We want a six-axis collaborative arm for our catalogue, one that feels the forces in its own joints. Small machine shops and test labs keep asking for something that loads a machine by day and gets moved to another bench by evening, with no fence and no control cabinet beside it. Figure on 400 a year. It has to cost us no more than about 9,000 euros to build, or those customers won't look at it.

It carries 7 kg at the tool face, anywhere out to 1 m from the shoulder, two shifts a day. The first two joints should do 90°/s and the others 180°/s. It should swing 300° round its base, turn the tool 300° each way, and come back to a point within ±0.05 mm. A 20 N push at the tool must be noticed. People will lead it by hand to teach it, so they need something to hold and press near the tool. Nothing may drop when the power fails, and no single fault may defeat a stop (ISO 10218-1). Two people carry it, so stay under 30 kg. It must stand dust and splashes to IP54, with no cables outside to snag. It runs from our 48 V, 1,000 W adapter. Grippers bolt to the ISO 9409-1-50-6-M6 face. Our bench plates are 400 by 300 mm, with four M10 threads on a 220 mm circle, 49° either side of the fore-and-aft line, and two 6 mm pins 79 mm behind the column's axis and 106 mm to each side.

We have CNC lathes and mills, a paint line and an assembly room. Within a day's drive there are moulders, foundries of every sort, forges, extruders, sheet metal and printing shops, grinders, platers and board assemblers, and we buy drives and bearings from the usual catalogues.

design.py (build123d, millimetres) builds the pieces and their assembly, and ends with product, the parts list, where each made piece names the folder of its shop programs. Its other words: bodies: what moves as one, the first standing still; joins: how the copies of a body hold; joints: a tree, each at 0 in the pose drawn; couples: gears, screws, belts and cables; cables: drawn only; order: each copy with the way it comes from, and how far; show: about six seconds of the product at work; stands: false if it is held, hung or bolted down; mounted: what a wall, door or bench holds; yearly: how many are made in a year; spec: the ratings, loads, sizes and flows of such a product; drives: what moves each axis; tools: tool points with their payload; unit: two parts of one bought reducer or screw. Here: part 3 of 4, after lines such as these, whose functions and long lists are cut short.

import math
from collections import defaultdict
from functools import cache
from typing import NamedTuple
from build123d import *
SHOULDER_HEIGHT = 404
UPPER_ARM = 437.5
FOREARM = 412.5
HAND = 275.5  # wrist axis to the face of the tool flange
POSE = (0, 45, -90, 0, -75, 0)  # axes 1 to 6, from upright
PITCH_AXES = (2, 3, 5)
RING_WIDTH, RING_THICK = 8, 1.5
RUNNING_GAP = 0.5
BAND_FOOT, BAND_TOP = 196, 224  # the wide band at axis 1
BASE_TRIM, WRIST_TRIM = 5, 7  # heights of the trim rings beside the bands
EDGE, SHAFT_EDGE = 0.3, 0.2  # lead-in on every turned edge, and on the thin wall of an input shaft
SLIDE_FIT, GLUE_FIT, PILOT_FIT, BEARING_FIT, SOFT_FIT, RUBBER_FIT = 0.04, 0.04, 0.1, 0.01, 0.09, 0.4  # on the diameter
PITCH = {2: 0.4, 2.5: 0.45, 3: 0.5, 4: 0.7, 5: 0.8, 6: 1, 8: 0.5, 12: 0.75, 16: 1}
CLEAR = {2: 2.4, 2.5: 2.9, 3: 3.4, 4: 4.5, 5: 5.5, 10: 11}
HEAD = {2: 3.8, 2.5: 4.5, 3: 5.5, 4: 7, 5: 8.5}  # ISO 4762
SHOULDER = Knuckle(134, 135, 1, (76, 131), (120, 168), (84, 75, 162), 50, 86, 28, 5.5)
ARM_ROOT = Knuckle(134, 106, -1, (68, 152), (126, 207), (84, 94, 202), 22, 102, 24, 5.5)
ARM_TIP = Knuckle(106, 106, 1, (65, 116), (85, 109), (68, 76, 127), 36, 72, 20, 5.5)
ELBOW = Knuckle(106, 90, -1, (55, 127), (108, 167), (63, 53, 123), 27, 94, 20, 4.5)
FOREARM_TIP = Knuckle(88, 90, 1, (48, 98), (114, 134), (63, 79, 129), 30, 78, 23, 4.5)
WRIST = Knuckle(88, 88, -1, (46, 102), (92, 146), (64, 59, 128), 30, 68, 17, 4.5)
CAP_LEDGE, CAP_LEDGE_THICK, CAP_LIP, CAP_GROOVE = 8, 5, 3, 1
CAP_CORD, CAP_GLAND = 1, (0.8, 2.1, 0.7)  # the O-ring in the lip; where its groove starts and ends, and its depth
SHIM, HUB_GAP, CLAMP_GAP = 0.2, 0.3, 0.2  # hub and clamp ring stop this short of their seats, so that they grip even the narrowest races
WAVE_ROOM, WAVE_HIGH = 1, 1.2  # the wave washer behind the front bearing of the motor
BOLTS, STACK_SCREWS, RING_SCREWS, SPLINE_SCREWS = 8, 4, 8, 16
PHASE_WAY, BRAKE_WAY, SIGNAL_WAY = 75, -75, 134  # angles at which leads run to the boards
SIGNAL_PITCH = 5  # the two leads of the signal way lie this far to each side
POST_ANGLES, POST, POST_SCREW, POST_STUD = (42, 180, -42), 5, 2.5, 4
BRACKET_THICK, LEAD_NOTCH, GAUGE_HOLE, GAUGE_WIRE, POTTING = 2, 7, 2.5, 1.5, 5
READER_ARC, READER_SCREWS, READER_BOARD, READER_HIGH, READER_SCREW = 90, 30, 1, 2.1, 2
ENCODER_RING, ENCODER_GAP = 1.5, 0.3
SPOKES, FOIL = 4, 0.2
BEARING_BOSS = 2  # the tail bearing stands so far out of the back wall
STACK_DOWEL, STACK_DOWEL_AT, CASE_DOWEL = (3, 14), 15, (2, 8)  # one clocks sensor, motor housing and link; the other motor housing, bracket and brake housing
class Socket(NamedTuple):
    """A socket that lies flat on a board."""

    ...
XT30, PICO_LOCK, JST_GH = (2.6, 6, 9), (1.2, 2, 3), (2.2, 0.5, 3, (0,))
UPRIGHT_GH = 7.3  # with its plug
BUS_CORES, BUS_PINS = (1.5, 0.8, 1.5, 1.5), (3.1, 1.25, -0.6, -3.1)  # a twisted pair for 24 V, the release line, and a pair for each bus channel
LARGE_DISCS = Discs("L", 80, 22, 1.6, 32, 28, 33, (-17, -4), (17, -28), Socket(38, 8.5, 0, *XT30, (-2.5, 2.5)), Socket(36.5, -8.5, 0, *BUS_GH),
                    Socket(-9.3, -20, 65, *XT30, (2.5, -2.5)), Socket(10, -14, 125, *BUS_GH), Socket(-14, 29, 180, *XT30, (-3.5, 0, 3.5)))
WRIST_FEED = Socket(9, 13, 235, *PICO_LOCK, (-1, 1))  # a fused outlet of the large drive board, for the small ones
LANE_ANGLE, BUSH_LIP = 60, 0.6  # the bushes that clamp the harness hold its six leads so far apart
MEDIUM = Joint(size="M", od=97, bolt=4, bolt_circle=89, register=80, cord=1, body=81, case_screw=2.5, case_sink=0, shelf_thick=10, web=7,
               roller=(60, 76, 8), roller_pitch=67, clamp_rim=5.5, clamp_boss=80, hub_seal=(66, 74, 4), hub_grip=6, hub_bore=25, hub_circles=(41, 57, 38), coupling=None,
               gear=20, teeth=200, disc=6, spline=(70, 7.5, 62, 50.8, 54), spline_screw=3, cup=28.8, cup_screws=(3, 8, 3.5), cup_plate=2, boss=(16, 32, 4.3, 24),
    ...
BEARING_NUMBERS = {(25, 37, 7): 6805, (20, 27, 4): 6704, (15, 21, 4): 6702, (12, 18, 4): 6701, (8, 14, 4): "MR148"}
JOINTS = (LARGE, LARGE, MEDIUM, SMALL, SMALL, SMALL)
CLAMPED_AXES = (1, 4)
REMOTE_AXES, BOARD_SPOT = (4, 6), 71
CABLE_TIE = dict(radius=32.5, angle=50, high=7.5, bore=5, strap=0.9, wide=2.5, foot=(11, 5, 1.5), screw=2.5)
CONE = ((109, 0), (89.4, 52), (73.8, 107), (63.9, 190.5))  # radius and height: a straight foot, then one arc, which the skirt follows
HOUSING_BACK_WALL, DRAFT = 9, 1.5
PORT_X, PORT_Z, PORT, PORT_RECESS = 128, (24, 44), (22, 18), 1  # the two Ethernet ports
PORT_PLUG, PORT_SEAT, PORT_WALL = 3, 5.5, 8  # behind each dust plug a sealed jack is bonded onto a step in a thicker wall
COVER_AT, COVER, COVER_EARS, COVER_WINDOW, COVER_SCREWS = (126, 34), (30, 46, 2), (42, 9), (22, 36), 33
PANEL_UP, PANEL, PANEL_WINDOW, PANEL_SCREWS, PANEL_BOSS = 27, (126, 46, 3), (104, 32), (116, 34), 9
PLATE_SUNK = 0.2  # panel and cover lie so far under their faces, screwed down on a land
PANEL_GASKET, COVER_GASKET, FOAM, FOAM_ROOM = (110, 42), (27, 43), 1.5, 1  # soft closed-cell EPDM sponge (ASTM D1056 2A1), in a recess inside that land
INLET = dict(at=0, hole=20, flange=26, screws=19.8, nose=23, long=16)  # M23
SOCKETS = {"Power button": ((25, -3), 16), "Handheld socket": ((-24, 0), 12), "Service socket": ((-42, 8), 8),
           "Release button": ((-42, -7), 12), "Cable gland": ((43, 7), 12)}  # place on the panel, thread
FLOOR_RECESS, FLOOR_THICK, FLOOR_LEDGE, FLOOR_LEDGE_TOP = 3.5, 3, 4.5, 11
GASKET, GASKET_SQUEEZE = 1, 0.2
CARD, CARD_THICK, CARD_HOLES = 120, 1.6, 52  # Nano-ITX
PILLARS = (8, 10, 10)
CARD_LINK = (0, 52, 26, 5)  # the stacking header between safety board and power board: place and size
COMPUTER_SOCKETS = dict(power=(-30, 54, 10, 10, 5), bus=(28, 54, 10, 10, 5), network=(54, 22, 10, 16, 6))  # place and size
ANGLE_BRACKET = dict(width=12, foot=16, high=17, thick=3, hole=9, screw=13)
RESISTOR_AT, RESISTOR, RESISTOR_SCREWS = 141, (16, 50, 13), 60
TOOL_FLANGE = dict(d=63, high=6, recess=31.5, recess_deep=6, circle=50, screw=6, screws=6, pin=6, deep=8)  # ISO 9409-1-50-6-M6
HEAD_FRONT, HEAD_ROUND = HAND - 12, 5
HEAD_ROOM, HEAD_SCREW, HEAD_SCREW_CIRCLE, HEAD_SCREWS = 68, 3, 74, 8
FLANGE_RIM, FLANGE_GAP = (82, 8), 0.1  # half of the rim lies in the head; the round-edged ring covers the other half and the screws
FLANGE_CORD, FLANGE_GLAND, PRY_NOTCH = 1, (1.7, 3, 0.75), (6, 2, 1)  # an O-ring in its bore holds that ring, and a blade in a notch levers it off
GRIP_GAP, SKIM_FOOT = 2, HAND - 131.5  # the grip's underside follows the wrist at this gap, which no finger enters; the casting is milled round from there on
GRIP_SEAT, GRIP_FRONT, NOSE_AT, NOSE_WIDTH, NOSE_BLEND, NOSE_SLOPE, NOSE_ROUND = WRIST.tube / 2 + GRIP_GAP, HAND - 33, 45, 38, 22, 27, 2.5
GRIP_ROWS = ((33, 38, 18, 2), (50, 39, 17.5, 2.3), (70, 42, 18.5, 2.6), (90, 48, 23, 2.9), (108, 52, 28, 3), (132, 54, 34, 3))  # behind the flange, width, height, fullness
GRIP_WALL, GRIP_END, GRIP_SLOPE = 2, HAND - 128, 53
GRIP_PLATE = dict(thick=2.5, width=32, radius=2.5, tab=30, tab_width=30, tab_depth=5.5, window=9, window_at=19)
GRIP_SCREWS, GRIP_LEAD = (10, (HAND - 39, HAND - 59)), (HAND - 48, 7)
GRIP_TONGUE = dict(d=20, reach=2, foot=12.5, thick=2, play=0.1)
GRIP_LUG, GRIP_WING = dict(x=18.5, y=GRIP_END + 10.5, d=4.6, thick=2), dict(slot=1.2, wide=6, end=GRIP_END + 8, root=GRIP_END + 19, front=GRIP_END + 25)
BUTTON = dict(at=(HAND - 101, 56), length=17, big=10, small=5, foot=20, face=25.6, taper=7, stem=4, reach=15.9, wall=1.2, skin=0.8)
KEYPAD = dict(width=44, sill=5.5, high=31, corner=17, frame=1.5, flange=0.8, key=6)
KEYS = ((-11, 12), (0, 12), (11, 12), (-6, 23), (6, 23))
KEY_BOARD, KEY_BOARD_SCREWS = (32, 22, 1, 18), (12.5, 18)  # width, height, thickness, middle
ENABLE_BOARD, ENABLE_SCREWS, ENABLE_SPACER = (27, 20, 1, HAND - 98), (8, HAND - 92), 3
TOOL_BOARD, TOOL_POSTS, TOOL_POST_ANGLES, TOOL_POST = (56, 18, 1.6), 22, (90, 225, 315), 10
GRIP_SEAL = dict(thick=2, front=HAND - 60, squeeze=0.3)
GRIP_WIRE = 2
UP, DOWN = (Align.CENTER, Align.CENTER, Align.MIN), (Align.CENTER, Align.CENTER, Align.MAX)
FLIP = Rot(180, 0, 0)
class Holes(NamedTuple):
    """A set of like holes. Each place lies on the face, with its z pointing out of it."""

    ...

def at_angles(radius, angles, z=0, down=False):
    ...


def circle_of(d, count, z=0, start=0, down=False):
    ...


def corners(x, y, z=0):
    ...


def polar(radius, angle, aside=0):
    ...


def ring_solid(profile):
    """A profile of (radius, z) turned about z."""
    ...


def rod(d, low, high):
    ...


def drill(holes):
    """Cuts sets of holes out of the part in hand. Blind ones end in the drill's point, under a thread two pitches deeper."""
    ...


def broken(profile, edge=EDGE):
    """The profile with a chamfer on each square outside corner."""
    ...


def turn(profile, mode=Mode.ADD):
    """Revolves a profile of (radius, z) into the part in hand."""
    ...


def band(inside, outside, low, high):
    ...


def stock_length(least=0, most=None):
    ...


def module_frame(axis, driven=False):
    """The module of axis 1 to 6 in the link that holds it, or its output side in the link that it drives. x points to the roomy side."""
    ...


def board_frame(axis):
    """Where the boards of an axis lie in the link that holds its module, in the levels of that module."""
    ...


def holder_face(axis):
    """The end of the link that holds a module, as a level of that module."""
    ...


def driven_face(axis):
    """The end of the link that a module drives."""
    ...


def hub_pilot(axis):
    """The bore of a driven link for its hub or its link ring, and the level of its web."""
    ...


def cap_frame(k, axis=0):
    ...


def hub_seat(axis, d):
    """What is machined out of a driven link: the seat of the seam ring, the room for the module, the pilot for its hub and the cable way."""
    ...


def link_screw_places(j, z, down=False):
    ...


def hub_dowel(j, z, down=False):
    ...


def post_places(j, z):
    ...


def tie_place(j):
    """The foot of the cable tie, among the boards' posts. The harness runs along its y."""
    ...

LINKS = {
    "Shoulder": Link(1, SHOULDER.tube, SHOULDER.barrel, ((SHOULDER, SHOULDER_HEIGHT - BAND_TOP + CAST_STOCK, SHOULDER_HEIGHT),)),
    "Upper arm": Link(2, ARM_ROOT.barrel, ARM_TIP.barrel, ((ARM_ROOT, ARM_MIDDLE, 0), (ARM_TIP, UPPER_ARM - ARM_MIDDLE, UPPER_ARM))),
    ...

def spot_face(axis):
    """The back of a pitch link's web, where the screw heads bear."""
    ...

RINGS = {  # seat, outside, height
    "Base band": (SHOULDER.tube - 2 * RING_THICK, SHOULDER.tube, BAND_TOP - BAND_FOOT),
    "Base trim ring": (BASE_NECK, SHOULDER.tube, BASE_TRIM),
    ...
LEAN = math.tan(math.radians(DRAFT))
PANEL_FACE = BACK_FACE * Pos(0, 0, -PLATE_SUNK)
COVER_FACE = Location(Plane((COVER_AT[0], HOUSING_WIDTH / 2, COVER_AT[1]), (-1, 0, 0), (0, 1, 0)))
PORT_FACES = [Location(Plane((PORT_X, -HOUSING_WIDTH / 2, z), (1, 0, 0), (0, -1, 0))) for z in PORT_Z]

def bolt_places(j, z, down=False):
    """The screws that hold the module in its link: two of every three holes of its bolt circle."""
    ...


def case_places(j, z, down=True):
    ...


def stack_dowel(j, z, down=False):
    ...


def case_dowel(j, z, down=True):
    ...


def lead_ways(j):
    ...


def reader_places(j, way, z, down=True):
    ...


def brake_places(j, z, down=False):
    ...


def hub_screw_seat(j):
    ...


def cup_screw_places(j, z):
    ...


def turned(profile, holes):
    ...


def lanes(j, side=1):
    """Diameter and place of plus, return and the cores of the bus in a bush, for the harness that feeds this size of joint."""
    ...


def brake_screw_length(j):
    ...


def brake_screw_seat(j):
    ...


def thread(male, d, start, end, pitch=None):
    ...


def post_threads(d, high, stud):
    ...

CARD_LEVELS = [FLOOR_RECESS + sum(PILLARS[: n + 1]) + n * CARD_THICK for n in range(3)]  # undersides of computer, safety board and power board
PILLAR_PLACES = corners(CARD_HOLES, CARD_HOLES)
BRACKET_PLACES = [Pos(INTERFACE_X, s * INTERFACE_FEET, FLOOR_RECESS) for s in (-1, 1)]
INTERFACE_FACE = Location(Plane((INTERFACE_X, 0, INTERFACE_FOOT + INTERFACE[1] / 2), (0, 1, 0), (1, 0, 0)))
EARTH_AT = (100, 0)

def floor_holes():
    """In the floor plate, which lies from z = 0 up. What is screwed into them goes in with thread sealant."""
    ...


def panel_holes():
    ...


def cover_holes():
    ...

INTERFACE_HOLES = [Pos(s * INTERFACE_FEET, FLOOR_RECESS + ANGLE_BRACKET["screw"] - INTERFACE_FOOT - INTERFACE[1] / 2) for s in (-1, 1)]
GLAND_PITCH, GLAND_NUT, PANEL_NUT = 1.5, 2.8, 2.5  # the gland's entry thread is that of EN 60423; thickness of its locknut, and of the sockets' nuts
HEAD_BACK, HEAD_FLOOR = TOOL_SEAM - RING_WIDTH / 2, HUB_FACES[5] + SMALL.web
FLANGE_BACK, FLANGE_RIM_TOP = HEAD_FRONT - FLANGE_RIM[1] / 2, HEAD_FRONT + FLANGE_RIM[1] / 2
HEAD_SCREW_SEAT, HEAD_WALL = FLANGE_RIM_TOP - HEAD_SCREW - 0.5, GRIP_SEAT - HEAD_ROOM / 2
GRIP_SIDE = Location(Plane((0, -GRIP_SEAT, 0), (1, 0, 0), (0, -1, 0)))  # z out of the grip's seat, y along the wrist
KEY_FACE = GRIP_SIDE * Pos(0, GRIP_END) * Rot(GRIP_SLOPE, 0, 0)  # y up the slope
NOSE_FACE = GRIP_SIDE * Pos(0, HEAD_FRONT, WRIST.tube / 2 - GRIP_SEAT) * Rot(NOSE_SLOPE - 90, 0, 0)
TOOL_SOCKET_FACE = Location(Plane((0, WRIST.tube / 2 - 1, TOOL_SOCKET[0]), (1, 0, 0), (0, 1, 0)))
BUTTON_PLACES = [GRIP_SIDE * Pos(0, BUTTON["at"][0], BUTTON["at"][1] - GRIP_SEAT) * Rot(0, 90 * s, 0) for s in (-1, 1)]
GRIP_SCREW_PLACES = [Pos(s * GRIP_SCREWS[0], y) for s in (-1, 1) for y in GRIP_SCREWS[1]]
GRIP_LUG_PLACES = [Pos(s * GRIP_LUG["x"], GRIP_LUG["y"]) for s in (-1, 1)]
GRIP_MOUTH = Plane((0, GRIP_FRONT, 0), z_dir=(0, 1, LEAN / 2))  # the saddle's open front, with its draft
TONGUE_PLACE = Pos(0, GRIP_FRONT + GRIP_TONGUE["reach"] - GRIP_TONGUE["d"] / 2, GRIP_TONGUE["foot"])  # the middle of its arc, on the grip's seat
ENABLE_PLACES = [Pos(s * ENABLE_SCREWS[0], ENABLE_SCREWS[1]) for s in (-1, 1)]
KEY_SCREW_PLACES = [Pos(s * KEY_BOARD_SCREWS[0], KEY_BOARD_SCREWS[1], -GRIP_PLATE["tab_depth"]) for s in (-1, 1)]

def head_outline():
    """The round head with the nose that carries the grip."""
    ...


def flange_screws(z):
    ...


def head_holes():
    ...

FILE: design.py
def make_tool_head():
    with BuildPart() as head:
        extrude(Pos(0, 0, HEAD_BACK) * head_outline(), HEAD_FRONT - HEAD_BACK)
        with Locations(NOSE_FACE):
            Box(WRIST.tube, WRIST.tube, 30, align=(Align.CENTER, Align.MAX, Align.MIN), mode=Mode.SUBTRACT)
        fillet(head.edges().filter_by(GeomType.ELLIPSE), NOSE_ROUND)
        with Locations(GRIP_SIDE * Pos(0, GRIP_FRONT)):
            Box(WRIST.tube, WRIST.tube, 30, align=(Align.CENTER, Align.MAX, Align.MIN), mode=Mode.SUBTRACT)
        add(GRIP_SIDE * TONGUE_PLACE * rod(GRIP_TONGUE["d"], 0, GRIP_TONGUE["thick"]), mode=Mode.SUBTRACT)
        add(module_frame(6, driven=True) * ring_solid(hub_seat(6, WRIST.tube)), mode=Mode.SUBTRACT)
        room, seat = HEAD_ROOM / 2, (FLANGE_RIM[0] + SLIDE_FIT) / 2
        turn([(0, HEAD_FLOOR), (room, HEAD_FLOOR), (room, FLANGE_BACK), (seat, FLANGE_BACK), (seat, HEAD_FRONT - EDGE), (seat + EDGE, HEAD_FRONT), (0, HEAD_FRONT)], Mode.SUBTRACT)
        drill(sum(head_holes().values(), []))
    return head.part


def tool_flange():
    f, rim = TOOL_FLANGE, FLANGE_RIM[0] / 2
    profile = [(0, FLANGE_BACK), (rim, FLANGE_BACK), (rim, FLANGE_RIM_TOP), (f["d"] / 2, FLANGE_RIM_TOP), (f["d"] / 2, HAND),
               (f["recess"] / 2, HAND), (f["recess"] / 2, HAND - f["recess_deep"]), (0, HAND - f["recess_deep"])]
    return broken(profile), [Holes("Tool screws", circle_of(f["circle"], f["screws"], HAND), f["screw"], f["deep"] + 1, "tapped", False),
                             Holes("Tool pin", at_angles(f["circle"] / 2, [-90], HAND), f["pin"], f["deep"], "reamed", False),
                             Holes("Flange screws", flange_screws(FLANGE_RIM_TOP), CLEAR[HEAD_SCREW], FLANGE_RIM[1], head=(HEAD[HEAD_SCREW] + 0.5, FLANGE_RIM_TOP - HEAD_SCREW_SEAT)),
                             Holes("Flange dowel", [Pos(HEAD_SCREW_CIRCLE / 2, 0, FLANGE_RIM_TOP)], HEAD_SCREW, FLANGE_RIM[1], "reamed")]


def make_tool_flange():
    return turned(*tool_flange())


def flange_ring():
    r, seat, bore, top = WRIST.tube / 2, (FLANGE_RIM[0] + PILOT_FIT) / 2, TOOL_FLANGE["d"] / 2 + PILOT_FIT, HAND - TOOL_FLANGE["high"]
    return broken([(seat, HEAD_FRONT), (r, HEAD_FRONT), (r, top - HEAD_ROUND), (r - HEAD_ROUND, top), (bore, top), (bore, FLANGE_RIM_TOP + FLANGE_GAP), (seat, FLANGE_RIM_TOP + FLANGE_GAP)])


def flange_gland():
    start, end, deep = FLANGE_GLAND
    return band(FLANGE_RIM[0], FLANGE_RIM[0] + 2 * deep, HEAD_FRONT + start, HEAD_FRONT + end)


def pry_notch():
    """Its middle, on the side away from the grip."""
    return Pos(0, (WRIST.tube + PRY_NOTCH[0]) / 2 - PRY_NOTCH[1], HEAD_FRONT)


def make_flange_ring():
    with BuildPart() as ring:
        with BuildSketch(Plane.XZ):
            with BuildLine():
                profile = flange_ring()
                n = next(n for n, (r, _) in enumerate(profile) if r == WRIST.tube / 2 - HEAD_ROUND)
                Polyline(*profile[n:], *profile[:n])
                RadiusArc(profile[n - 1], profile[n], -HEAD_ROUND)
            make_face()
        revolve(axis=Axis.Z)
        turn(flange_gland(), Mode.SUBTRACT)
        add(pry_notch() * rod(PRY_NOTCH[0], 0, PRY_NOTCH[2]), mode=Mode.SUBTRACT)
    return ring.part


def make_tool_board():
    with BuildPart() as board:
        with BuildSketch():
            Circle(TOOL_BOARD[0] / 2)
            Circle(TOOL_BOARD[1] / 2, mode=Mode.SUBTRACT)
            with Locations(*at_angles(TOOL_POSTS, TOOL_POST_ANGLES)):
                Circle(1.35, mode=Mode.SUBTRACT)
        extrude(amount=TOOL_BOARD[2])
    return board.part


@cache
def grip_body(wall=0):
    """The saddle of the grip, or the room under it: lofted through arches that reach down past its seat (z = 0), and cut off by the sloping key face."""
    arches, legs = [], 3
    for n, (behind, wide, high, full) in enumerate(GRIP_ROWS):
        y, half, high = HAND - behind + bool(wall) * (n == 0), wide / 2 - wall, high - wall
        turns = [math.pi * m / 16 for m in range(17)]
        reach = [(abs(math.cos(t)) ** full + abs(math.sin(t)) ** full) ** (-1 / full) for t in turns]
        points = [Vector((half - 2 * LEAN * high * r * math.sin(t)) * r * math.cos(t), y, high * r * math.sin(t)) for t, r in zip(turns, reach)]
        rise, fall = (Vector(-2 * LEAN, 0, s) * high * math.pi / 16 for s in (1, -1))
        points = [*(points[0] - rise * m for m in range(legs, 0, -1)), *points, *(points[-1] + fall * m for m in range(1, legs + 1))]
        arches.append(Wire([Edge.make_spline(points, [rise, fall], parameters=list(range(len(points))), scale=False), Edge.make_line(points[-1], points[0])]))
    rear = KEYPAD["frame"] * bool(wall)
    with BuildPart() as body:
        add(Solid.make_loft(arches))
        split(bisect_by=Plane(GRIP_SIDE.inverse() * KEY_FACE).offset(-rear), keep=Keep.BOTTOM)
        split(bisect_by=Plane((0, GRIP_END - 1.5 + rear, 0), z_dir=(0, 1, -LEAN)))
        if not wall:
            split(bisect_by=GRIP_MOUTH, keep=Keep.BOTTOM)
    return body.part


def under_grip():
    """What the saddle stands clear of: the wrist with its gap, and the tool head."""
    with BuildPart() as under:
        with Locations((0, HEAD_BACK + RING_WIDTH - RUNNING_GAP)):
            Box(WRIST.tube, HAND - HEAD_BACK, 2 * GRIP_SEAT, align=(Align.CENTER, Align.MIN, Align.MAX))
        add(GRIP_SIDE.inverse() * rod(2 * GRIP_SEAT, SKIM_FOOT - 30, HEAD_BACK + RING_WIDTH - RUNNING_GAP))
    return under.part


def keypad_outline(more=0, foot=KEYPAD["sill"]):
    k = KEYPAD
    with BuildSketch() as outline:
        with Locations((0, k["sill"] - more)):
            Rectangle(k["width"] + 2 * more, k["high"] + 2 * more - k["sill"], align=(Align.CENTER, Align.MIN))
        fillet(outline.vertices().group_by(Axis.Y)[-1], k["corner"] + more)
        split(bisect_by=Plane.ZX.offset(foot - more))
    return outline.sketch

def button_outline(more=0):
    """A teardrop, with its big end toward the keys."""
    big, small, length = BUTTON["big"] / 2 + more, BUTTON["small"] / 2 + more, BUTTON["length"]
    sin = (big - small) / length
    cos = math.sqrt(1 - sin**2)
    with BuildSketch() as outline:
        Circle(big)
        with Locations((0, length)):
            Circle(small)
        Polygon((-big * cos, big * sin), (big * cos, big * sin), (small * cos, length + small * sin), (-small * cos, length + small * sin), align=None)
    return outline.sketch


def grip_windows():
    """The key window, and the two for the buttons."""
    local = GRIP_SIDE.inverse()
    keys = extrude(local * KEY_FACE * Pos(0, 0, -KEYPAD["frame"] - 0.5) * keypad_outline(), 4, mode=Mode.PRIVATE)
    return keys, [extrude(local * p * Pos(0, 0, BUTTON["foot"] - 3) * button_outline(), 30, mode=Mode.PRIVATE) for p in BUTTON_PLACES]


def lug_well():
    """Seen from above, the part of the key window through which the lugs are moulded and their screws are reached."""
    straight = (KEYPAD["high"] - KEYPAD["corner"]) * math.cos(math.radians(GRIP_SLOPE))
    with BuildSketch() as well:
        with Locations((0, GRIP_END)):
            Rectangle(KEYPAD["width"], straight, align=(Align.CENTER, Align.MIN))
        with Locations(*(p * Pos(0, -GRIP_LUG["d"] / 2) for p in GRIP_LUG_PLACES)):
            SlotCenterToCenter(GRIP_LUG["d"], GRIP_LUG["d"], rotation=90)
    return well.sketch


def grip_fittings():
    """What stands in the room under the saddle: a lug in each rear corner, and the root of the tongue."""
    lug, t, foot, well = GRIP_LUG, GRIP_TONGUE, GRIP_PLATE["thick"], lug_well()
    long = (KEYPAD["high"] - KEYPAD["corner"]) * math.cos(math.radians(GRIP_SLOPE))
    with BuildPart() as fittings:
        extrude(Pos(0, 0, foot) * well, lug["thick"], (0, 0, 1))
        with Locations((0, lug["y"])):
            Box(2 * lug["x"] - lug["d"], 30, 30, mode=Mode.SUBTRACT)
        with Locations(*((s * (KEYPAD["width"] / 2 + 4), GRIP_END + long / 2, foot) for s in (-1, 1))):
            Box(8, long, 10, align=UP)
        drill([Holes("Screws", [p * Pos(0, 0, foot + lug["thick"]) for p in GRIP_LUG_PLACES], CLEAR[2], lug["thick"])])
        with Locations((0, GRIP_FRONT + 1, t["foot"] + t["play"] / 2)):
            Box(t["d"], 2 * GRIP_WALL, 10, align=(Align.CENTER, Align.MAX, Align.MIN))
    return fittings.part


def grip_tongue():
    t = GRIP_TONGUE
    with BuildPart() as tongue:
        add(TONGUE_PLACE * rod(t["d"] - 2 * t["play"], t["play"] / 2, t["thick"] - t["play"] / 2))
        split(bisect_by=Plane.ZX.offset(GRIP_FRONT - 0.5))
    return tongue.part


def make_grip_shell():
    keys, buttons = grip_windows()
    with BuildPart() as shell:
        add(grip_body())
        add(grip_body(GRIP_WALL) - grip_fittings(), mode=Mode.SUBTRACT)
        add([under_grip(), keys, *buttons], mode=Mode.SUBTRACT)
        add(grip_tongue())
    return shell.part


def grip_plate_holes():
    t, tab = GRIP_PLATE["thick"], GRIP_SIDE.inverse() * KEY_FACE
    raised = lambda places: [p * Pos(0, 0, t) for p in places]
    return [Holes("Grip plate screws", raised(GRIP_SCREW_PLACES), CLEAR[3], t), Holes("Grip lead", raised([Pos(0, GRIP_LEAD[0])]), GRIP_LEAD[1], t),
            Holes("Shell screws", raised(GRIP_LUG_PLACES), 2, t, "tapped"), Holes("Enable board screws", raised(ENABLE_PLACES), 2, t, "tapped"),
            Holes("Key board screws", [tab * p for p in KEY_SCREW_PLACES], 2, t, "tapped"),
            Holes("Key lead", [tab * Pos(0, GRIP_PLATE["window_at"], -GRIP_PLATE["tab_depth"])], GRIP_PLATE["window"], t)]


def grip_plate_plan(tab_end):
    """The flat part of the plate, with a wing on each side of the tab."""
    g, w = GRIP_PLATE, GRIP_WING
    tab, side = g["tab_width"] / 2, g["width"] / 2
    inner, outer = tab + w["slot"], tab + w["slot"] + w["wide"]
    half = [(tab, tab_end), (tab, w["root"]), (inner, w["root"]), (inner, w["end"]), (outer, w["end"]), (outer, w["root"] + 2), (side, w["front"] + 2), (side, GRIP_FRONT - 0.5)]
    with BuildSketch() as plan:
        Polygon(*half, *((-x, y) for x, y in half[::-1]), align=None)
    return plan.sketch


def grip_plate_heel():
    """Where the underside of the plate and the outside of its tab would meet."""
    return GRIP_END + GRIP_PLATE["tab_depth"] / math.sin(math.radians(GRIP_SLOPE))


def make_grip_plate():
    """Of the MC grade, which takes so tight a bend."""
    g, slope = GRIP_PLATE, math.radians(GRIP_SLOPE)
    t, heel, front, up, out = g["thick"], Vector(grip_plate_heel(), 0), GRIP_WING["root"], Vector(math.cos(slope), math.sin(slope)), Vector(-math.sin(slope), math.cos(slope))
    tip, corner = heel + up * (g["tab"] - g["tab_depth"] / math.tan(slope)), heel + Vector(t / math.tan(slope / 2), t)
    with BuildPart() as carrier:
        with BuildSketch(Plane.YZ) as side:
            Polygon(heel, (front, 0), (front, t), corner, tip - out * t, tip, align=None)
            fillet(side.vertices().sort_by_distance(corner)[0], g["radius"])
            fillet(side.vertices().sort_by_distance(heel)[0], g["radius"] + t)
        extrude(amount=g["tab_width"] / 2, both=True)
        extrude(grip_plate_plan(front - 1), t, (0, 0, 1))
        drill(grip_plate_holes())
    return carrier.part


def make_grip_seal():
    """A floor of rubber, which shuts the grip between its shell and its plate."""
    s, g, slope = GRIP_SEAL, GRIP_PLATE, math.radians(GRIP_SLOPE)
    heel = g["radius"] + g["thick"]
    inner = grip_plate_heel() + heel / math.tan(slope / 2) - math.sqrt(heel**2 - (heel - s["thick"]) ** 2)
    end = GRIP_END + s["thick"] / math.tan(slope) + KEYPAD["frame"] / math.sin(slope) - s["squeeze"]
    room = section(grip_body(GRIP_WALL), Plane.XY.offset(s["thick"] / 2), mode=Mode.PRIVATE).face()
    rows = [s["front"] + (end - s["front"]) * n / 6 for n in range(7)]
    side = [((room & Edge.make_line((0, y, s["thick"] / 2), (g["width"], y, s["thick"] / 2))).length + s["squeeze"], y) for y in rows]
    carrier = offset(grip_plate_plan(inner), -s["squeeze"], kind=Kind.INTERSECTION, mode=Mode.PRIVATE)
    with BuildPart() as seal:
        with BuildSketch():
            Polygon(*((-x, y) for x, y in side), *side[::-1], align=None)
            add(carrier, mode=Mode.SUBTRACT)
        extrude(amount=s["thick"], dir=(0, 0, 1))
    return seal.part


def make_grommet():
    """Lines the way of the grip's lead through head and plate, and closes it."""
    with BuildPart() as grommet:
        turn(band(GRIP_WIRE, GRIP_LEAD[1] + RUBBER_FIT, 1 - HEAD_WALL, GRIP_PLATE["thick"]))
    return grommet.part


@cache
def make_spacer():
    with BuildPart() as spacer:
        turn(band(2.2, 4, 0, ENABLE_SPACER))
    return spacer.part


def small_board(size, holes):
    with BuildPart() as board:
        with BuildSketch():
            RectangleRounded(*size[:2], 2)
            with Locations(*((p.position.X, p.position.Y - size[3]) for p in holes)):
                Circle(1.1, mode=Mode.SUBTRACT)
        extrude(amount=size[2])
    return board.part


def make_key_board():
    return small_board(KEY_BOARD, KEY_SCREW_PLACES)


def make_enable_board():
    return small_board(ENABLE_BOARD, ENABLE_PLACES)


def make_keypad():
    """Its face lies on z = 0. Two ribs stand on the key board; a lip along its arch buttons in behind the shell's frame."""
    k, board = KEYPAD, KEY_BOARD[2] - GRIP_PLATE["tab_depth"]
    with BuildPart() as pad:
        extrude(keypad_outline(RUBBER_FIT / 2), -k["frame"])
        extrude(Pos(0, 0, -k["frame"]) * keypad_outline(k["flange"] - 0.2, k["high"] - k["corner"] + 3), -k["flange"])
        with Locations(*[(0, KEY_BOARD[3] + s * (KEY_BOARD[1] / 2 - 0.8), board) for s in (-1, 1)]):
            Box(KEY_BOARD[0] - 10, 1.4, -board - k["frame"], align=UP)
        with Locations(*KEYS):
            Cone(k["key"] / 2 + 0.5, k["key"] / 2, 0.8, align=UP)
    return pad.part


@cache
def make_enable_button():
    """A hollow button: its thin face gives under a finger, and springs back."""
    b = BUTTON
    face = Plane.XY.offset(b["face"]).rotated((-b["taper"], 0, 0))
    with BuildPart() as hollow:
        extrude(Pos(0, 0, b["foot"] - 1) * button_outline(-b["wall"]), 10, taper=DRAFT)
        split(bisect_by=face.offset(-b["skin"]), keep=Keep.BOTTOM)
    with BuildPart() as button:
        extrude(Pos(0, 0, b["foot"] - 1) * button_outline(-GLUE_FIT / 2), 10)
        split(bisect_by=face, keep=Keep.BOTTOM)
        fillet(button.faces().sort_by(Axis.Z)[-1].edges(), 0.8)
        add(hollow.part, mode=Mode.SUBTRACT)
        with Locations((0, 0, b["reach"])):
            Cylinder(b["stem"] / 2, b["face"] - b["skin"] / 2 - b["reach"], align=UP)  # presses the switch
    return button.part


# ======== The assembly: where each copy lies, what it moves with, how it is joined and when it goes in
BODIES = ("base", "shoulder", "upper arm", "inner forearm", "outer forearm", "wrist", "tool")
AXES = ("base turn", "shoulder pitch", "elbow pitch", "forearm roll", "wrist pitch", "tool roll")
FRAMES = [Pos()]
for number, (rise, angle) in enumerate(zip((0, SHOULDER_HEIGHT, UPPER_ARM, 0, FOREARM, 0), POSE), 1):
    FRAMES.append(FRAMES[-1] * Pos(0, 0, rise) * (Rot(0, angle, 0) if number in PITCH_AXES else Rot(0, 0, angle)))
CAPS = {SHOULDER: "Shoulder cap", ARM_ROOT: "Arm root cap", ARM_TIP: "Arm tip cap", ELBOW: "Elbow cap", FOREARM_TIP: "Forearm cap", WRIST: "Wrist cap"}
SEAM_RINGS = ("Base band", "Shoulder ring", "Elbow ring", "Forearm ring", "Wrist ring", "Wrist ring")
places, bodies, joins, standard, motors = defaultdict(list), {name: [] for name in BODIES}, [], {}, []


def point(frame, *xyz):
    return [round(v, 4) for v in (frame * Pos(*xyz or (0, 0, 0))).position]


def heading(frame, sign=1):
    return [round(v * sign, 6) for v in frame.z_axis.direction]


def put(piece, body, *spots):
    """Sets copies of a piece at these places, and gives their names."""
    copies = [f"{piece}-{len(places[piece]) + n + 1}" for n in range(len(spots))]
    places[piece] += spots
    bodies.setdefault(body, []).extend(copies)
    return copies


def join(how, copies, other):
    joins.extend([copy, other[0], how] for copy in copies)
    return copies


def step(copies, frame=None, travel=0):
    """The copies come along the frame's z: from ahead, or from behind if the travel is negative."""
    return {"put": copies, "from": heading(frame, math.copysign(1, travel)), "travel": abs(travel)} if frame else {"put": copies}


def group(name, steps, frame, travel):
    return [{"group": name, "steps": steps}, step(["@" + name], frame, travel)]


def screws(body, frame, spots, d, length, clear=10, kind="Screw"):
    name = f"{kind} M{d:g}x{length}"
    standard[name] = {"bought": f"{'ISO4762' if kind == 'Screw' else 'ISO10642'} M{d:g}x{length}"}
    return step(put(name, body, *(frame * p for p in spots)), frame * spots[0], length + clear)


def posts(body, frame, spots, d, high, stud):
    name = f"Standoff M{d:g}x{high}"
    standard[name] = {"bought": f"male-female hexagon standoff M{d:g} x {high} + {stud}, brass", "material": "brass C360", "finish": "brass", "threads": post_threads(d, high, stud)}
    return step(put(name, body, *(frame * p for p in spots)), frame * spots[0], stud + 15)


def bearing(size, frame, outer_body, inner_body):
    name = f"Bearing {BEARING_NUMBERS[size]}"
    return put(name + " outer", outer_body, frame), put(name + " inner", inner_body, frame)


def dowel(body, frame, d, length=0):
    name = f"Dowel {d}x{length}" if length else f"Dowel {d}"
    standard[name] = {"bought": f"ISO2338 {d}x{length or 2 * d}"}
    return put(name, body, frame)


def outlet(axis):
    """The power socket of a drive board that faces the bore and is used."""
    return WRIST_FEED if JOINTS[axis - 1] is MEDIUM else JOINTS[axis - 1].discs.bore_power


def bush_turn(axis):
    """The bushes of an axis lie with plus and return toward that socket."""
    return Rot(0, 0, outlet(axis).facing + 180)


def joint_boards(axis):
    """The sensor board and the drive board of an axis, on their posts."""
    j, holder, frame = JOINTS[axis - 1], BODIES[axis - 1], FRAMES[axis - 1] * board_frame(axis)
    sensor_board, drive_board = (put(f"{name} board {j.discs.size}", holder, frame * Pos(0, 0, z) * FLIP) for name, z in (("Sensor", j.sensor_board), ("Drive", j.drive_board)))
    header = join("solder", put("Joint header", holder, frame * Pos(*j.discs.link, j.drive_board)), sensor_board)
    bush = join("press", put(f"Board bush {j.size}", holder, frame * Pos(0, 0, j.sensor_board) * bush_turn(axis)), sensor_board)
    return [posts(holder, frame, post_places(j, j.back), POST_SCREW, POST, POST_STUD),
            *group(f"board group {axis}", [step(sensor_board), step(header, frame, -60), step(bush, frame, 20)], frame, -30),
            posts(holder, frame, post_places(j, j.sensor_board - j.discs.thick), POST_SCREW, POST, POST_STUD), step(drive_board, frame, -60),
            screws(holder, frame, post_places(j, j.end), POST_SCREW, stock_length(j.discs.thick + POST_SCREW))]


def joint_module(axis):
    """Builds the module of an axis on the bench, first its front and then its rear, and screws it into its link. Every screw goes in with thread locker."""
    j, holder, driven, spinning = JOINTS[axis - 1], BODIES[axis - 1], BODIES[axis], f"rotor {axis}"
    fixed, output = FRAMES[axis - 1] * module_frame(axis), FRAMES[axis] * module_frame(axis, driven=True)
    still = lambda piece, *spots: put(f"{piece} {j.size}", holder, *(fixed * p for p in spots or [Pos()]))
    fast = lambda piece, spot=Pos(): put(f"{piece} {j.size}", spinning, fixed * spot)
    slow = lambda piece, spot=Pos(): put(f"{piece} {j.size}", driven, output * spot)
    front, rear = lambda copies, travel=60: step(copies, fixed, travel), lambda copies, travel=60: step(copies, fixed, -travel)
    level = lambda z: Pos(0, 0, z)

    # The motor, from both ends of its housing. Its rear bearing is bonded in, and takes the thrust of the wave generator both ways, by a shoulder and a snap ring.
    # The lips of both fast seals face the grease of the gear, and keep it from the motor and the brake.
    housing, motor_shaft, hollow = still("Motor housing"), fast("Motor shaft"), slow("Hollow shaft")
    outer, inner = bearing(j.ball, fixed * level(j.journal_foot), holder, spinning)
    stator = join("glue", still("Stator"), housing)
    rotor = join("glue", fast("Rotor"), motor_shaft)
    steps = [step(housing), front(join("press", dowel(holder, fixed * stack_dowel(j, (j.rim_foot + j.shelf - STACK_DOWEL[1]) / 2)[0], *STACK_DOWEL), housing), 30),
             rear(join("press", dowel(holder, fixed * case_dowel(j, j.motor_end + CASE_DOWEL[1] / 2 - 0.5)[0], *CASE_DOWEL), housing), 20),
             front(join("glue", outer, housing) + join("press", inner, motor_shaft)), rear(stator + still("End winding", level(j.stack_top), level(j.stack_foot) * FLIP))]
    ring = join("glue", fast("Motor encoder ring", level(j.motor_end + READER_HIGH + ENCODER_GAP)), motor_shaft)
    steps += group(f"rotor group {axis}", [step(motor_shaft), front(rotor), rear(ring)], fixed, -60)
    steps += [front(join("snap", fast("Snap ring", level(j.journal_top)), motor_shaft), 20), front(join("press", still("Shaft seal", level(j.gauge_room) * FLIP), housing))]

    # Torque sensor and gear. The rear is still open, so the motor shaft stands on an anvil while input shaft, wave generator and front bearing are pressed on,
    # and no ball carries that force. The front bearing slides in the output flange, against its wave washer.
    sensor, flange, spline, shaft = still("Torque sensor"), slow("Output flange"), slow("Circular spline"), join("press", fast("Input shaft"), motor_shaft)
    plug = join("press", fast("Wave generator"), shaft)
    steps.append(front(still("O-ring", level(j.rim_foot - 0.4 * j.cord))))
    steps += group(f"sensor group {axis}", [step(sensor), rear(join("glue", still("Gauge foil"), sensor))], fixed, 60)
    steps += [front(still("Friction shim", level(j.sensor_hub))), front(still("Flexspline")), front(still("Cup plate")),
              screws(holder, fixed, cup_screw_places(j, j.plate_top), j.cup_screws[0], stock_length(most=j.plate_top - j.rim_foot), 35), front(shaft, 90), front(plug)]
    outer, inner = bearing(j.ball, output * level(j.gear_room), driven, spinning)
    steps += [front(outer + join("press", inner, shaft), 30), front(slow("Wave washer", level(j.gear_room + j.ball[2] - (WAVE_HIGH - WAVE_ROOM) / 2)), 20)]
    steps += group(f"output group {axis}", [step(flange), rear(join("press", slow("Nose seal", level(j.seal_seat)), flange)), rear(spline),
                                            screws(driven, output, circle_of(j.spline[2], SPLINE_SCREWS, j.spline_foot, down=True), j.spline_screw, stock_length(most=j.spline[1] + j.disc - 0.5))], fixed, 40)

    # Output bearing and hub
    clamp, hub = still("Clamp ring"), slow("Coupling hub" if axis in CLAMPED_AXES else "Output hub")
    steps += [front(still("O-ring", level(j.rim_top + 0.4 * j.cord)), 70), front(still("Output housing"), 70), front(still("Roller bearing outer") + slow("Roller bearing inner"))]
    steps += group(f"seal group {axis}", [step(clamp), front(join("press", still("Hub seal", level(1)), clamp))], fixed, 30)
    steps += [screws(holder, fixed, circle_of(j.bolt_circle, STACK_SCREWS, j.clamp_top), j.bolt, stock_length(most=j.clamp_top - j.shelf - 0.2)), front(hub),
              screws(driven, output, circle_of(j.hub_circles[0], RING_SCREWS, hub_screw_seat(j), 180 / RING_SCREWS), j.bolt, stock_length(most=hub_screw_seat(j) - j.gear_room), 15)]
    if axis not in CLAMPED_AXES:
        steps.append(front(join("press", dowel(driven, output * hub_dowel(j, j.hub_top - j.bolt)[0], j.bolt), hub)))

    # Motor encoder and brake
    steps += group(f"reader group {axis}", [step(still("Encoder bracket")), front(still("Encoder reader", Rot(0, 0, BRAKE_WAY) * level(j.motor_end))),
                                            screws(holder, fixed, reader_places(j, BRAKE_WAY, j.motor_end + READER_BOARD, down=False), READER_SCREW, 3)], fixed, -40)
    back = still("Brake housing")
    steps += group(f"brake group {axis}", [step(back), front(still("Brake body") + fast("Brake disc")),
                                           screws(holder, fixed, brake_places(j, brake_screw_seat(j)), j.brake_screw, brake_screw_length(j)),
                                           rear(join("press", still("Lead bush", *lead_ways(j)), back), 20)], fixed, -40)
    steps += [screws(holder, fixed, case_places(j, j.back + j.case_sink), j.case_screw, stock_length(most=j.motor_end - j.back - j.case_sink + 8.5)),
              rear(join("glue", still("Lead sleeve", Rot(0, 0, j.gauge_angle) * Pos(j.case_circle, 0)), housing), j.gauge_room - j.back + 10)]

    # Hollow shaft and output encoder. The tail bearing is pressed in by both rings at once, with an anvil on the collar of the hollow shaft.
    outer, inner = bearing(j.tail_ball, fixed * level(j.back - BEARING_BOSS), holder, driven)
    steps += [front(join("glue", hollow, flange), 30 - j.tail), rear(join("press", outer, back) + join("press", inner, hollow)), front(join("press", slow("Cable liner"), hollow), 30 - j.tail),
              rear(still("Encoder reader", Rot(0, 0, SIGNAL_WAY) * level(j.back) * FLIP)), screws(holder, fixed, reader_places(j, SIGNAL_WAY, j.back - READER_BOARD), READER_SCREW, 4),
              rear(join("glue", slow("Output encoder ring", level(j.tail)), hollow))]
    motors.append(dict(stator=stator[0], rotor=rotor[0], spline=spline[0], plug=plug[0], at=point(fixed), axis=heading(fixed, -1 if axis in PITCH_AXES else 1)))
    seated = screws(holder, fixed, bolt_places(j, j.clamp_top), j.bolt, stock_length(j.clamp_top - j.shelf + 1.5 * j.bolt), 40)
    if axis not in REMOTE_AXES:
        return [*group(f"joint module {axis}", steps + joint_boards(axis), fixed, holder_face(axis) - j.end + 20), seated]
    tie, (long, wide, thick) = FRAMES[axis - 1] * board_frame(axis) * tie_place(j), CABLE_TIE["foot"]
    return [*group(f"joint module {axis}", steps, fixed, holder_face(axis) - j.tail + 20), seated, step(put("Cable tie", holder, tie), tie, 40),
            screws(holder, tie, [Pos(0, (long - wide) / 2, thick)], CABLE_TIE["screw"], 4, 40), *joint_boards(axis)]


def web_bush(axis, link):
    j, frame = JOINTS[axis - 1], FRAMES[axis - 1] * module_frame(axis)
    return step(join("press", put(f"Web bush {j.size}", BODIES[axis], frame * Pos(0, 0, hub_pilot(axis)[1]) * bush_turn(axis)), link), frame, -40)


def link_screws(axis):
    j, output = JOINTS[axis - 1], FRAMES[axis] * module_frame(axis, driven=True)
    seat = spot_face(axis)[1] if axis in PITCH_AXES else j.hub_top + j.web
    return screws(BODIES[axis], output, link_screw_places(j, seat), j.bolt, stock_length(most=j.web + 2 * j.bolt), 50)


def clamped_link(axis, link):
    """The link gets its dowel and its ring on the bench. On the hub, the halves of the clamp come from both sides, and two screws draw them together."""
    j, body, output = JOINTS[axis - 1], BODIES[axis], FRAMES[axis] * module_frame(axis, driven=True)
    c, seat, ring = j.coupling, j.hub_top + SHIM + j.bolt, put(f"Link ring {j.size}", body, output)
    bench = [step(link), web_bush(axis, link), step(join("press", dowel(body, output * hub_dowel(j, j.hub_top - j.bolt)[0], j.bolt, c.dowel), link), output, -30), step(ring, output, -30),
             screws(body, output, link_screw_places(j, seat, down=True), j.bolt, stock_length(hub_pilot(axis)[1] - seat + 1.5 * j.bolt))]
    sides, across = [output * Rot(0, 0, a) for a in (0, 180)], Rot(-90, 0, 0)
    halves = [step(join("clamp", put(f"Clamp half {j.size}", body, side), ring), side * across, c.outside / 2) for side in sides]
    return [*group(f"link {axis}", bench, output, 40), *halves, *(screws(body, side, [Pos(c.screw_at, c.screw_seat, j.split) * across], j.bolt, c.screw, 30) for side in sides)]


def panel_nut(body, frame, d):
    standard[f"Panel nut M{d}"] = {"bought": f"panel nut M{d} x {PITCH[d]}", "material": "brass C360", "finish": "nickel", "threads": [thread(False, d, 0, PANEL_NUT)]}
    return put(f"Panel nut M{d}", body, frame)


def foot():
    """Panels and plugs of the base, and the controller on the floor plate. That is plugged while it lies under the base, and then goes in from below."""
    body, floor, b = "base", Pos(0, 0, FLOOR_RECESS), ANGLE_BRACKET
    base, sunk = put("Base", body, Pos()), lambda frame, holes, d, length: screws(body, frame, holes.places, d, length, kind="Sunk screw")
    panel, cover, plate = PANEL_FACE * Pos(0, 0, -PANEL[2]), COVER_FACE * Pos(0, 0, -COVER[2] - PLATE_SUNK), floor * Pos(0, 0, -FLOOR_THICK)
    sockets = [step(put("Rear panel", body, panel)), step(put("Power inlet", body, PANEL_FACE * Pos(INLET["at"], 0)), panel, 30),
               screws(body, PANEL_FACE * Pos(INLET["at"], 0), corners(INLET["screws"] / 2, INLET["screws"] / 2, 2.5), 2.5, 5, 25)]
    for name, (at, d) in SOCKETS.items():
        nut = put("Gland nut", body, panel * Pos(*at, -GLAND_NUT)) if name == "Cable gland" else panel_nut(body, panel * Pos(*at, -PANEL_NUT), d)
        sockets += [step(put(name, body, PANEL_FACE * Pos(at)), panel, 30), step(nut, panel, -30)]

    above = lambda copies: step(copies, floor, 60)
    raised = lambda z: [p * Pos(0, 0, z) for p in PILLAR_PLACES]
    stack = [step(put("Floor plate", body, plate)), above(put("Board bracket", body, *BRACKET_PLACES)), sunk(plate, floor_holes()[1], 3, 6),
             above(put("Braking resistor", body, floor * Pos(RESISTOR_AT, 0))), screws(body, floor, [Pos(RESISTOR_AT, s * RESISTOR_SCREWS / 2, 2) for s in (-1, 1)], 3, 5, 20),
             above(put("Earth lug", body, floor * Pos(*EARTH_AT) * Rot(0, 0, -90))), screws(body, floor, [Pos(*EARTH_AT, 0.8)], 3, 4),
             step(put("Interface board", body, INTERFACE_FACE), floor, 60), screws(body, INTERFACE_FACE * Pos(0, 0, CARD_THICK), INTERFACE_HOLES, 3, 5),
             posts(body, floor, raised(0), 3, PILLARS[0], FLOOR_THICK), above(put("Computer", body, Pos(0, 0, CARD_LEVELS[0])))]
    safety, power = (put(name, body, Pos(0, 0, z)) for name, z in zip(("Safety board", "Power board"), CARD_LEVELS[1:]))
    header = join("solder", put("Card header", body, Pos(*CARD_LINK[:2], CARD_LEVELS[1] + CARD_THICK)), power)
    stack += [posts(body, Pos(), raised(CARD_LEVELS[0] + CARD_THICK), 3, PILLARS[1], 6), above(safety),
              posts(body, Pos(), raised(CARD_LEVELS[1] + CARD_THICK), 3, PILLARS[2], 6), *group("power board", [step(power), step(header, floor, -20)], floor, 40)]
    stack.append(screws(body, Pos(), raised(CARD_LEVELS[2] + CARD_THICK), 3, 6))

    return [step(base), step(join("glue", put("Skirt", body, Pos()), base), floor, BAND_FOOT), step(join("press", put("Base trim ring", body, Pos(0, 0, CONE[-1][1])), base), floor, 40),
            *joint_module(1), step(put("Panel gasket", body, panel * Pos(0, 0, -(FOAM + FOAM_ROOM) / 2)), panel, 30), *group("socket panel", sockets, panel, 40),
            sunk(panel, panel_holes()[0], 3, 8), step(join("glue", put("Network jack", body, *(face * Pos(0, 0, -PORT_SEAT) for face in PORT_FACES)), base), PORT_FACES[0], 40),
            step(put("Floor gasket", body, floor * Pos(0, 0, -GASKET_SQUEEZE / 2)), floor, -20), *group("controller", stack, floor, -80), sunk(plate, floor_holes()[0], 4, 10),
            step(put("Cover gasket", body, cover * Pos(0, 0, -(FOAM + FOAM_ROOM) / 2)), cover, 20), step(put("Terminal cover", body, cover), cover, 20), sunk(cover, cover_holes()[0], 3, 6),
            step(join("press", put("Port plug", body, *(face * Pos(0, 0, -PORT_RECESS) for face in PORT_FACES)), base), PORT_FACES[0], 20)]


def tool_head():
    """The head gets its grip on the bench. It is screwed to its hub and plugged while its front is open; flange and ring close it."""
    body, frame, plate = "tool", FRAMES[6], GRIP_PLATE["thick"]
    side, keys, board = frame * GRIP_SIDE, frame * KEY_FACE * Pos(0, 0, -GRIP_PLATE["tab_depth"]), HEAD_FLOOR + TOOL_POST
    head, shell, flange = put("Tool head", body, frame), put("Grip shell", body, side), put("Tool flange", body, frame)
    carrier, cover, cord = put("Grip plate", body, side), put("Flange ring", body, frame), f"O-ring {FLANGE_RIM[0] - FLANGE_CORD / 2:g}x{FLANGE_CORD}"
    standard[cord] = {"bought": cord.replace("O-ring", "ORING")}
    gland = join("press", put(cord, body, frame * Pos(0, 0, HEAD_FRONT + sum(FLANGE_GLAND[:2]) / 2)), flange)
    slide = [[round(v, 4) for v in way] for way in (side.y_axis.direction * -(GRIP_TONGUE["reach"] + 0.2), side.z_axis.direction * 50)]
    bench = [step(head), web_bush(6, head), step(put("Tool socket", body, frame * TOOL_SOCKET_FACE), frame * TOOL_SOCKET_FACE, 30),
             step(join("press", dowel(body, frame * Pos(HEAD_SCREW_CIRCLE / 2, 0, FLANGE_BACK - HEAD_SCREW), HEAD_SCREW), head), frame, 20),
             *group("grip plate", [step(carrier), step(join("glue", put("Grip seal", body, side), carrier), side, -10)], side, 40), screws(body, side * Pos(0, 0, plate), GRIP_SCREW_PLACES, 3, 8),
             step(join("press", put("Grommet", body, side * Pos(0, GRIP_LEAD[0])), head), side, 30),
             step(put("Spacer", body, *(side * p * Pos(0, 0, plate) for p in ENABLE_PLACES)), side, 20),
             step(put("Enable board", body, side * Pos(0, ENABLE_BOARD[3], plate + ENABLE_SPACER)), side * Rot(0, 90, 0), 40),
             screws(body, side * Pos(0, 0, plate + ENABLE_SPACER + ENABLE_BOARD[2]), ENABLE_PLACES, 2, 6, 20),
             step(put("Key board", body, keys * Pos(0, KEY_BOARD[3])), keys, 20), screws(body, frame * KEY_FACE * Pos(0, 0, KEY_BOARD[2]), KEY_SCREW_PLACES, 2, 3),
             {"put": shell, "path": slide}, screws(body, side * Pos(0, 0, plate + GRIP_LUG["thick"]), GRIP_LUG_PLACES, 2, 4, 30),
             step(join("press", put("Keypad", body, frame * KEY_FACE), shell), keys, 20), *(step(join("glue", put("Enable button", body, frame * p), shell), frame * p, 20) for p in BUTTON_PLACES)]
    return [*group("tool head", bench, frame, 100), link_screws(6), posts(body, frame, at_angles(TOOL_POSTS, TOOL_POST_ANGLES, HEAD_FLOOR), POST_SCREW, TOOL_POST, POST_STUD),
            step(put("Tool board", body, frame * Pos(0, 0, board)), frame, 60), screws(body, frame, at_angles(TOOL_POSTS, TOOL_POST_ANGLES, board + TOOL_BOARD[2]), POST_SCREW, 6, 40),
            step(flange, frame, 30), screws(body, frame, flange_screws(HEAD_SCREW_SEAT), HEAD_SCREW, stock_length(HEAD_SCREW_SEAT - FLANGE_BACK + 2 * HEAD_SCREW)),
            *group("flange ring", [step(cover), {"put": gland, "in_place": "opened"}], frame, 30)]

def whole_arm():
    """From the base outward: each link goes onto the hub before it and takes the next module; rings and caps close the arm."""
    order, covers = foot(), []
    for axis, (name, link) in enumerate(LINKS.items(), 1):
        body, frame = BODIES[axis], FRAMES[axis]
        casting = put(name, body, frame)
        hub = frame * module_frame(axis, driven=True)
        if axis in CLAMPED_AXES:
            order += clamped_link(axis, casting)
        else:
            order += [step(casting, hub, 40)] if axis + 1 in REMOTE_AXES else group(f"link {axis}", [step(casting), web_bush(axis, casting)], hub, 40)
            order.append(link_screws(axis))
        if axis == 5:
            trim = frame * module_frame(6) * Pos(0, 0, holder_face(6) - WRIST_TRIM)
            order.append(step(join("press", put("Wrist trim ring", body, trim), casting), trim, 20))
        order += joint_module(axis + 1)
        for k, _, at in link.knuckles:
            seat, seal = frame * cap_frame(k, at), f"{k.barrel - 2 * CAP_LEDGE - CAP_CORD / 2:g}x{CAP_CORD}"
            standard[f"O-ring {seal}"] = {"bought": f"ORING {seal}"}
            covers += [{"put": put(f"O-ring {seal}", body, seat * Pos(0, 0, -(CAP_GLAND[0] + CAP_GLAND[1]) / 2)), "in_place": "opened"},
                       step(join("snap", put(CAPS[k], body, seat), casting), seat, 20)]
    order += tool_head()
    for axis, (ring, link) in enumerate(zip(SEAM_RINGS, [*LINKS, "Tool head"]), 1):
        clamped = axis in CLAMPED_AXES  # here it is stretched over both halves of the clamp, and captive between the links
        copy = put(ring, BODIES[axis], FRAMES[axis] * module_frame(axis, driven=True) * Pos(0, 0, driven_face(axis) - RINGS[ring][2] * clamped))
        # A seam ring waits on its link while that is screwed on, and is then slid onto its seat
        order.append({"put": copy if clamped else join("press", copy, [link + "-1"]), "in_place": "opened"})
    return order + covers


ORDER = whole_arm()


# ======== Cables
# Each lead ends in a keyed plug, which is not drawn. It is threaded while its pieces go in, and its contacts are put into the plug afterwards
EASY_BEND = 8  # best radius, in diameters
COLOURS = ("red", "black", "brown", "white", "violet", "green")  # the harness: plus, return, 24 V, release line, channels A and B
LAY = 6  # in each hollow shaft the leads lie loose, so many lanes round one way and then back: 3 % longer than the shaft or more, where the fullest twist takes 0.6 %
SIGNAL_WIRE, SIGNAL_SOCKET, SUPPLY_WIRE, PANEL_WIRE = 1, 1.5, 3.2, 1.6
POWER_SOCKETS = dict(inlet=Socket(CARD / 2, 0, 0, 4.2, 12, 9, (-3.6, 3.6)), resistor=Socket(CARD / 2, -24, 0, 4.2, 6, 10, (3.8, -3.8)),  # on the power board
                     base=Socket(24, -CARD / 2, -90, *XT30, (-2.5, 2.5)), arm=Socket(-22, -CARD / 2, -90, *XT30, (-2.5, 2.5)))
SAFETY_SOCKETS = dict(arm=Socket(LARGE_DISCS.rim_bus.y, 1 - CARD / 2, -90, *JST_GH[:3], tuple(-pin for pin in BUS_PINS)),
                      panel=Socket(CARD / 2 - 1, -34, 0, *JST_GH), guards=Socket(CARD / 2 - 1, -16, 0, *JST_GH),
                      power=Socket(COMPUTER_SOCKETS["power"][0], CARD / 2 - 1, 90, *PICO_LOCK, (1, -1)), bus=Socket(COMPUTER_SOCKETS["bus"][0], CARD / 2 - 1, 90, *JST_GH[:3], (-1.25, 1.25)))
INTERFACE_SOCKETS = {"Power button": (24, -4), "Handheld socket": (-22, -8), "Release button": (-29, 1), "Service socket": (-39, -3)}  # x and y on the board's face
JACK_SOCKETS = -39  # their x on that board, each at the height of its jack
INTERFACE_BACK_SOCKETS = dict(panel=(-31, 7), guards=(-16, -7), network=(19, -14))
TERMINAL_PLUG, TERMINAL_LINKS = 7.7, ((13.5, 4.5), (-4.5, -13.5))
TOOL_SOCKETS = dict(power=(13, 12, 17.6), bus=(-14, 13, UPRIGHT_GH), socket=(-20, -1, 4.5), grip=(0, -26.5, 1.4))  # on the tool board
TOOL_BUS_ANGLE = 60
SERVICE_LOOP, LOOP_TOP = 52, 100  # every lead to the controller makes a loop so long, or up to that height in the column, and lets it be drawn out by 100
RIM_WAYS = {2: ((54, 0), (58, 21), (105, 56)), 3: ((51, 0), (75, 22)), 5: ((32.7, 0), (34.5, 16), (72, 42))}  # from the sockets at a board's rim into the neck: x, and depth under them
NECK_WAYS = {4: ((82.5, 58), (42, 82)), 6: ((56.5, 50), (34, 70))}  # from the boards under a cap to their module: off the centre plane, and along the link
# The screened gauge lead of these axes has its own way along the side wall of the neck, where dabs of silicone hold it, away from the phases: across, then as above
GAUGE_WAYS = {4: ((26, 4, 98), (30, 42, 82), (24.5, 62, 70), (24, 82.5, 45)), 6: ((25, 2, 87), (26.5, 34, 70), (25.5, 56.5, 48))}
ROUND_BOARDS = 31  # radius at which thin leads run round these boards
cables = []


def lead(d, colour, *runs):
    """A cable along straight runs, with a bend at each corner. A run is a body, its frame and corners in that frame."""
    on = [body for body, _, *spots in runs for _ in spots]
    at = [(frame * Pos(*spot)).position for _, frame, *spots in runs for spot in spots]
    ways = [(b - a).normalized() for a, b in zip(at, at[1:])]
    half = [0, *(math.radians(a.get_angle(b)) / 2 for a, b in zip(ways, ways[1:])), 0]
    fits = [(b - a).length / (math.tan(p) + math.tan(q) + 1e-9) for a, b, p, q in zip(at, at[1:], half, half[1:])]
    stations = [(on[0], at[0], ways[0])]
    for n in range(1, len(ways)):
        radius, into, away = min(fits[n - 1], fits[n], EASY_BEND * d), ways[n - 1], ways[n]
        reach, crown = radius * math.tan(half[n]), radius / math.cos(half[n]) - radius
        middle = [(at[n] + (away - into).normalized() * crown, (into + away).normalized())] if half[n] > 0.4 else []
        for spot, way in [(at[n] - into * reach, into), *middle, (at[n] + away * reach, away)]:
            if min((spot - stations[-1][1]).length, (spot - at[-1]).length) > 0.3:
                stations.append((on[n], spot, way))
    stations.append((on[-1], at[-1], ways[-1]))
    cables.append({"d": d, "finish": f"{colour} rubber", "through": [[body, [round(v, 2) for v in spot], [round(v, 4) for v in way]] for body, spot, way in stations]})


def hairpin(a, b, level, sign=-1):
    """The two corners of a half circle from one upright run to another."""
    z = level + sign * math.dist(a, b) / 2
    return (*a, z), (*b, z)


def plugged(socket, n, face, up=-1, more=0):
    """Lead n of a socket on a board whose parts stand on this level: its end, and the place where it leaves the plug, or so much further out."""
    spots = [polar(along, socket.facing, socket.pins[n]) for along in (-socket.deep, socket.plug + more)]
    return [(socket.x + x, socket.y + y, face + up * socket.high) for x, y in spots]


def neck(axis, across=None):
    """The way from the module of a remote axis through the neck, to the web under the cap: so far across, or that of the gauge lead."""
    way = GAUGE_WAYS[axis] if across is None else [(across, *spot) for spot in NECK_WAYS[axis][::-1]]
    return BODIES[axis - 1], FRAMES[axis - 1], *((x, -off, along) for x, off, along in way)


def module_leads(axis):
    """Motor and brake to the drive board, encoders and gauges to the sensor board."""
    j, body, remote = JOINTS[axis - 1], BODIES[axis - 1], axis in REMOTE_AXES
    here, boards = (body, FRAMES[axis - 1] * module_frame(axis)), (body, FRAMES[axis - 1] * board_frame(axis))
    discs, parts_side, bend = j.discs, j.sensor_board - j.discs.thick - SIGNAL_SOCKET, 3.1 * j.wire
    for n, colour in enumerate(("blue", "yellow", "white")):
        way = polar(j.lead_circle, PHASE_WAY, (1 - n) * (j.wire + 0.1))
        end, (x, y, z) = plugged(discs.phases, n, j.end, more=bend)
        if remote:
            runs = [(*here, (*way, j.back - bend)), neck(axis, 7 - 2 * n), (*boards, plugged(discs.phases, n, j.end, more=2)[1], end)]
        else:
            lean = 8 * (discs is LARGE_DISCS)  # the loop leans in from the barrel's wall
            top = z - math.sqrt((2.3 * bend) ** 2 - lean**2)
            runs = [(*here, (*way, top), (x, y - lean, top), (x, y, z), plugged(discs.phases, n, j.end)[1], end)]
        lead(j.wire, colour, (*here, (*way, j.stack_foot - j.winding)), *runs)
    for n, colour in enumerate(COLOURS[:2]):
        way, pin, top = polar(j.brake[0] / 2 - 0.8, BRAKE_WAY, -0.9 - 1.1 * n), (discs.brake[0] + 0.6 - 1.2 * n, discs.brake[1]), j.end - UPRIGHT_GH
        over = (*boards, (1 - 1.2 * n, discs.d / 2, j.end - 1.5), (1 - 1.2 * n, discs.d / 4, top - 3.5), (*pin, top - 3.5))
        runs = [(*here, (*way, j.back - 4)), neck(axis, 1.2 * n), over] if remote else [(*here, *hairpin(way, pin, top))]
        lead(SIGNAL_WIRE, colour, (*here, (*way, j.brake_foot)), *runs, (*boards, (*pin, top), (*pin, top + 3)))

    def signal(colour, start, way, down, socket, across, turns, d=SIGNAL_WIRE):
        """From its start to the place where it goes down behind the module, and on to its socket; to remote boards, round their rim at these angles."""
        turned, (out, aside) = Rot(0, 0, way), down
        if remote:
            rim = [(*polar(ROUND_BOARDS + min(len(turns), 3), angle), parts_side) for angle in turns]
            runs = [(body, here[1] * turned, (out, aside, j.back - (6 if across else 4))), neck(axis, across), (*boards, *rim), (body, boards[1] * turned, (ROUND_BOARDS, aside, parts_side))]
        else:
            runs = [(body, here[1] * turned, (out, aside, parts_side))]
        lead(d, colour, start, *runs, (body, boards[1] * turned, (socket - 0.5, aside, parts_side)))

    reader, out = j.motor_end - 0.55, discs.signal_notch + 3.5
    signal("grey", (body, here[1] * Rot(0, 0, BRAKE_WAY), (j.reader_circle + 1, 1.5, reader), (j.lead_circle + 0.3, 1.5, reader), (j.lead_circle + 0.3, 1.5, reader - 3.3)), BRAKE_WAY, (j.lead_circle + 0.3, 1.5), discs.notch, 15.5, range(118, 260, 32))
    signal("orange", (body, here[1] * Rot(0, 0, j.gauge_angle), (j.case_circle, 0, j.rim_foot - FOIL), (j.case_circle, 0, j.back)), SIGNAL_WAY, j.gauge_lead, discs.signal_notch, None, (), GAUGE_WIRE)
    signal("grey", (body, here[1] * Rot(0, 0, SIGNAL_WAY), (j.reader_circle + 1.4, -SIGNAL_PITCH, j.back - 0.7), (out, -SIGNAL_PITCH, j.back - 0.7)), SIGNAL_WAY, (out, -SIGNAL_PITCH), discs.signal_notch, 12.5, ())


def through_board(axis, n, fed):
    """Lead n of a harness from its socket that faces the bore, through the bush of the sensor board."""
    j, body, frame = JOINTS[axis - 1], BODIES[axis - 1], FRAMES[axis - 1] * board_frame(axis)
    end, plug = plugged(outlet(axis), n, j.end) if n < 2 else plugged(j.discs.bore_bus, n - 2, j.end)
    lane = lanes(fed, math.copysign(1, outlet(axis).pins[0]))[n][1]
    return [(body, frame, end, plug), (body, frame * bush_turn(axis), (*lane, end[2]), (*lane, j.sensor_board - j.discs.thick + EDGE), (*lane, j.back + 4))]


def at_rim(axis, n, more=0):
    j = JOINTS[axis - 1]
    return plugged(j.discs.rim_power, n, j.end, more=more) if n < 2 else plugged(j.discs.rim_bus, n - 2, j.end, more=more)


def backward(runs):
    return [(body, frame, *spots[::-1]) for body, frame, *spots in runs[::-1]]


def slack(axis, lane):
    """A lead's loose way through a hollow shaft."""
    j, shaft = JOINTS[axis - 1], FRAMES[axis - 1] * module_frame(axis) * bush_turn(axis)
    low, high = j.back + 10, j.flange_top
    return [(BODIES[axis - (n <= LAY)], shaft * Rot(0, 0, LANE_ANGLE * min(n, 2 * LAY - n)), (*lane, low + (high - low) * n / (2 * LAY))) for n in range(2 * LAY + 1)]
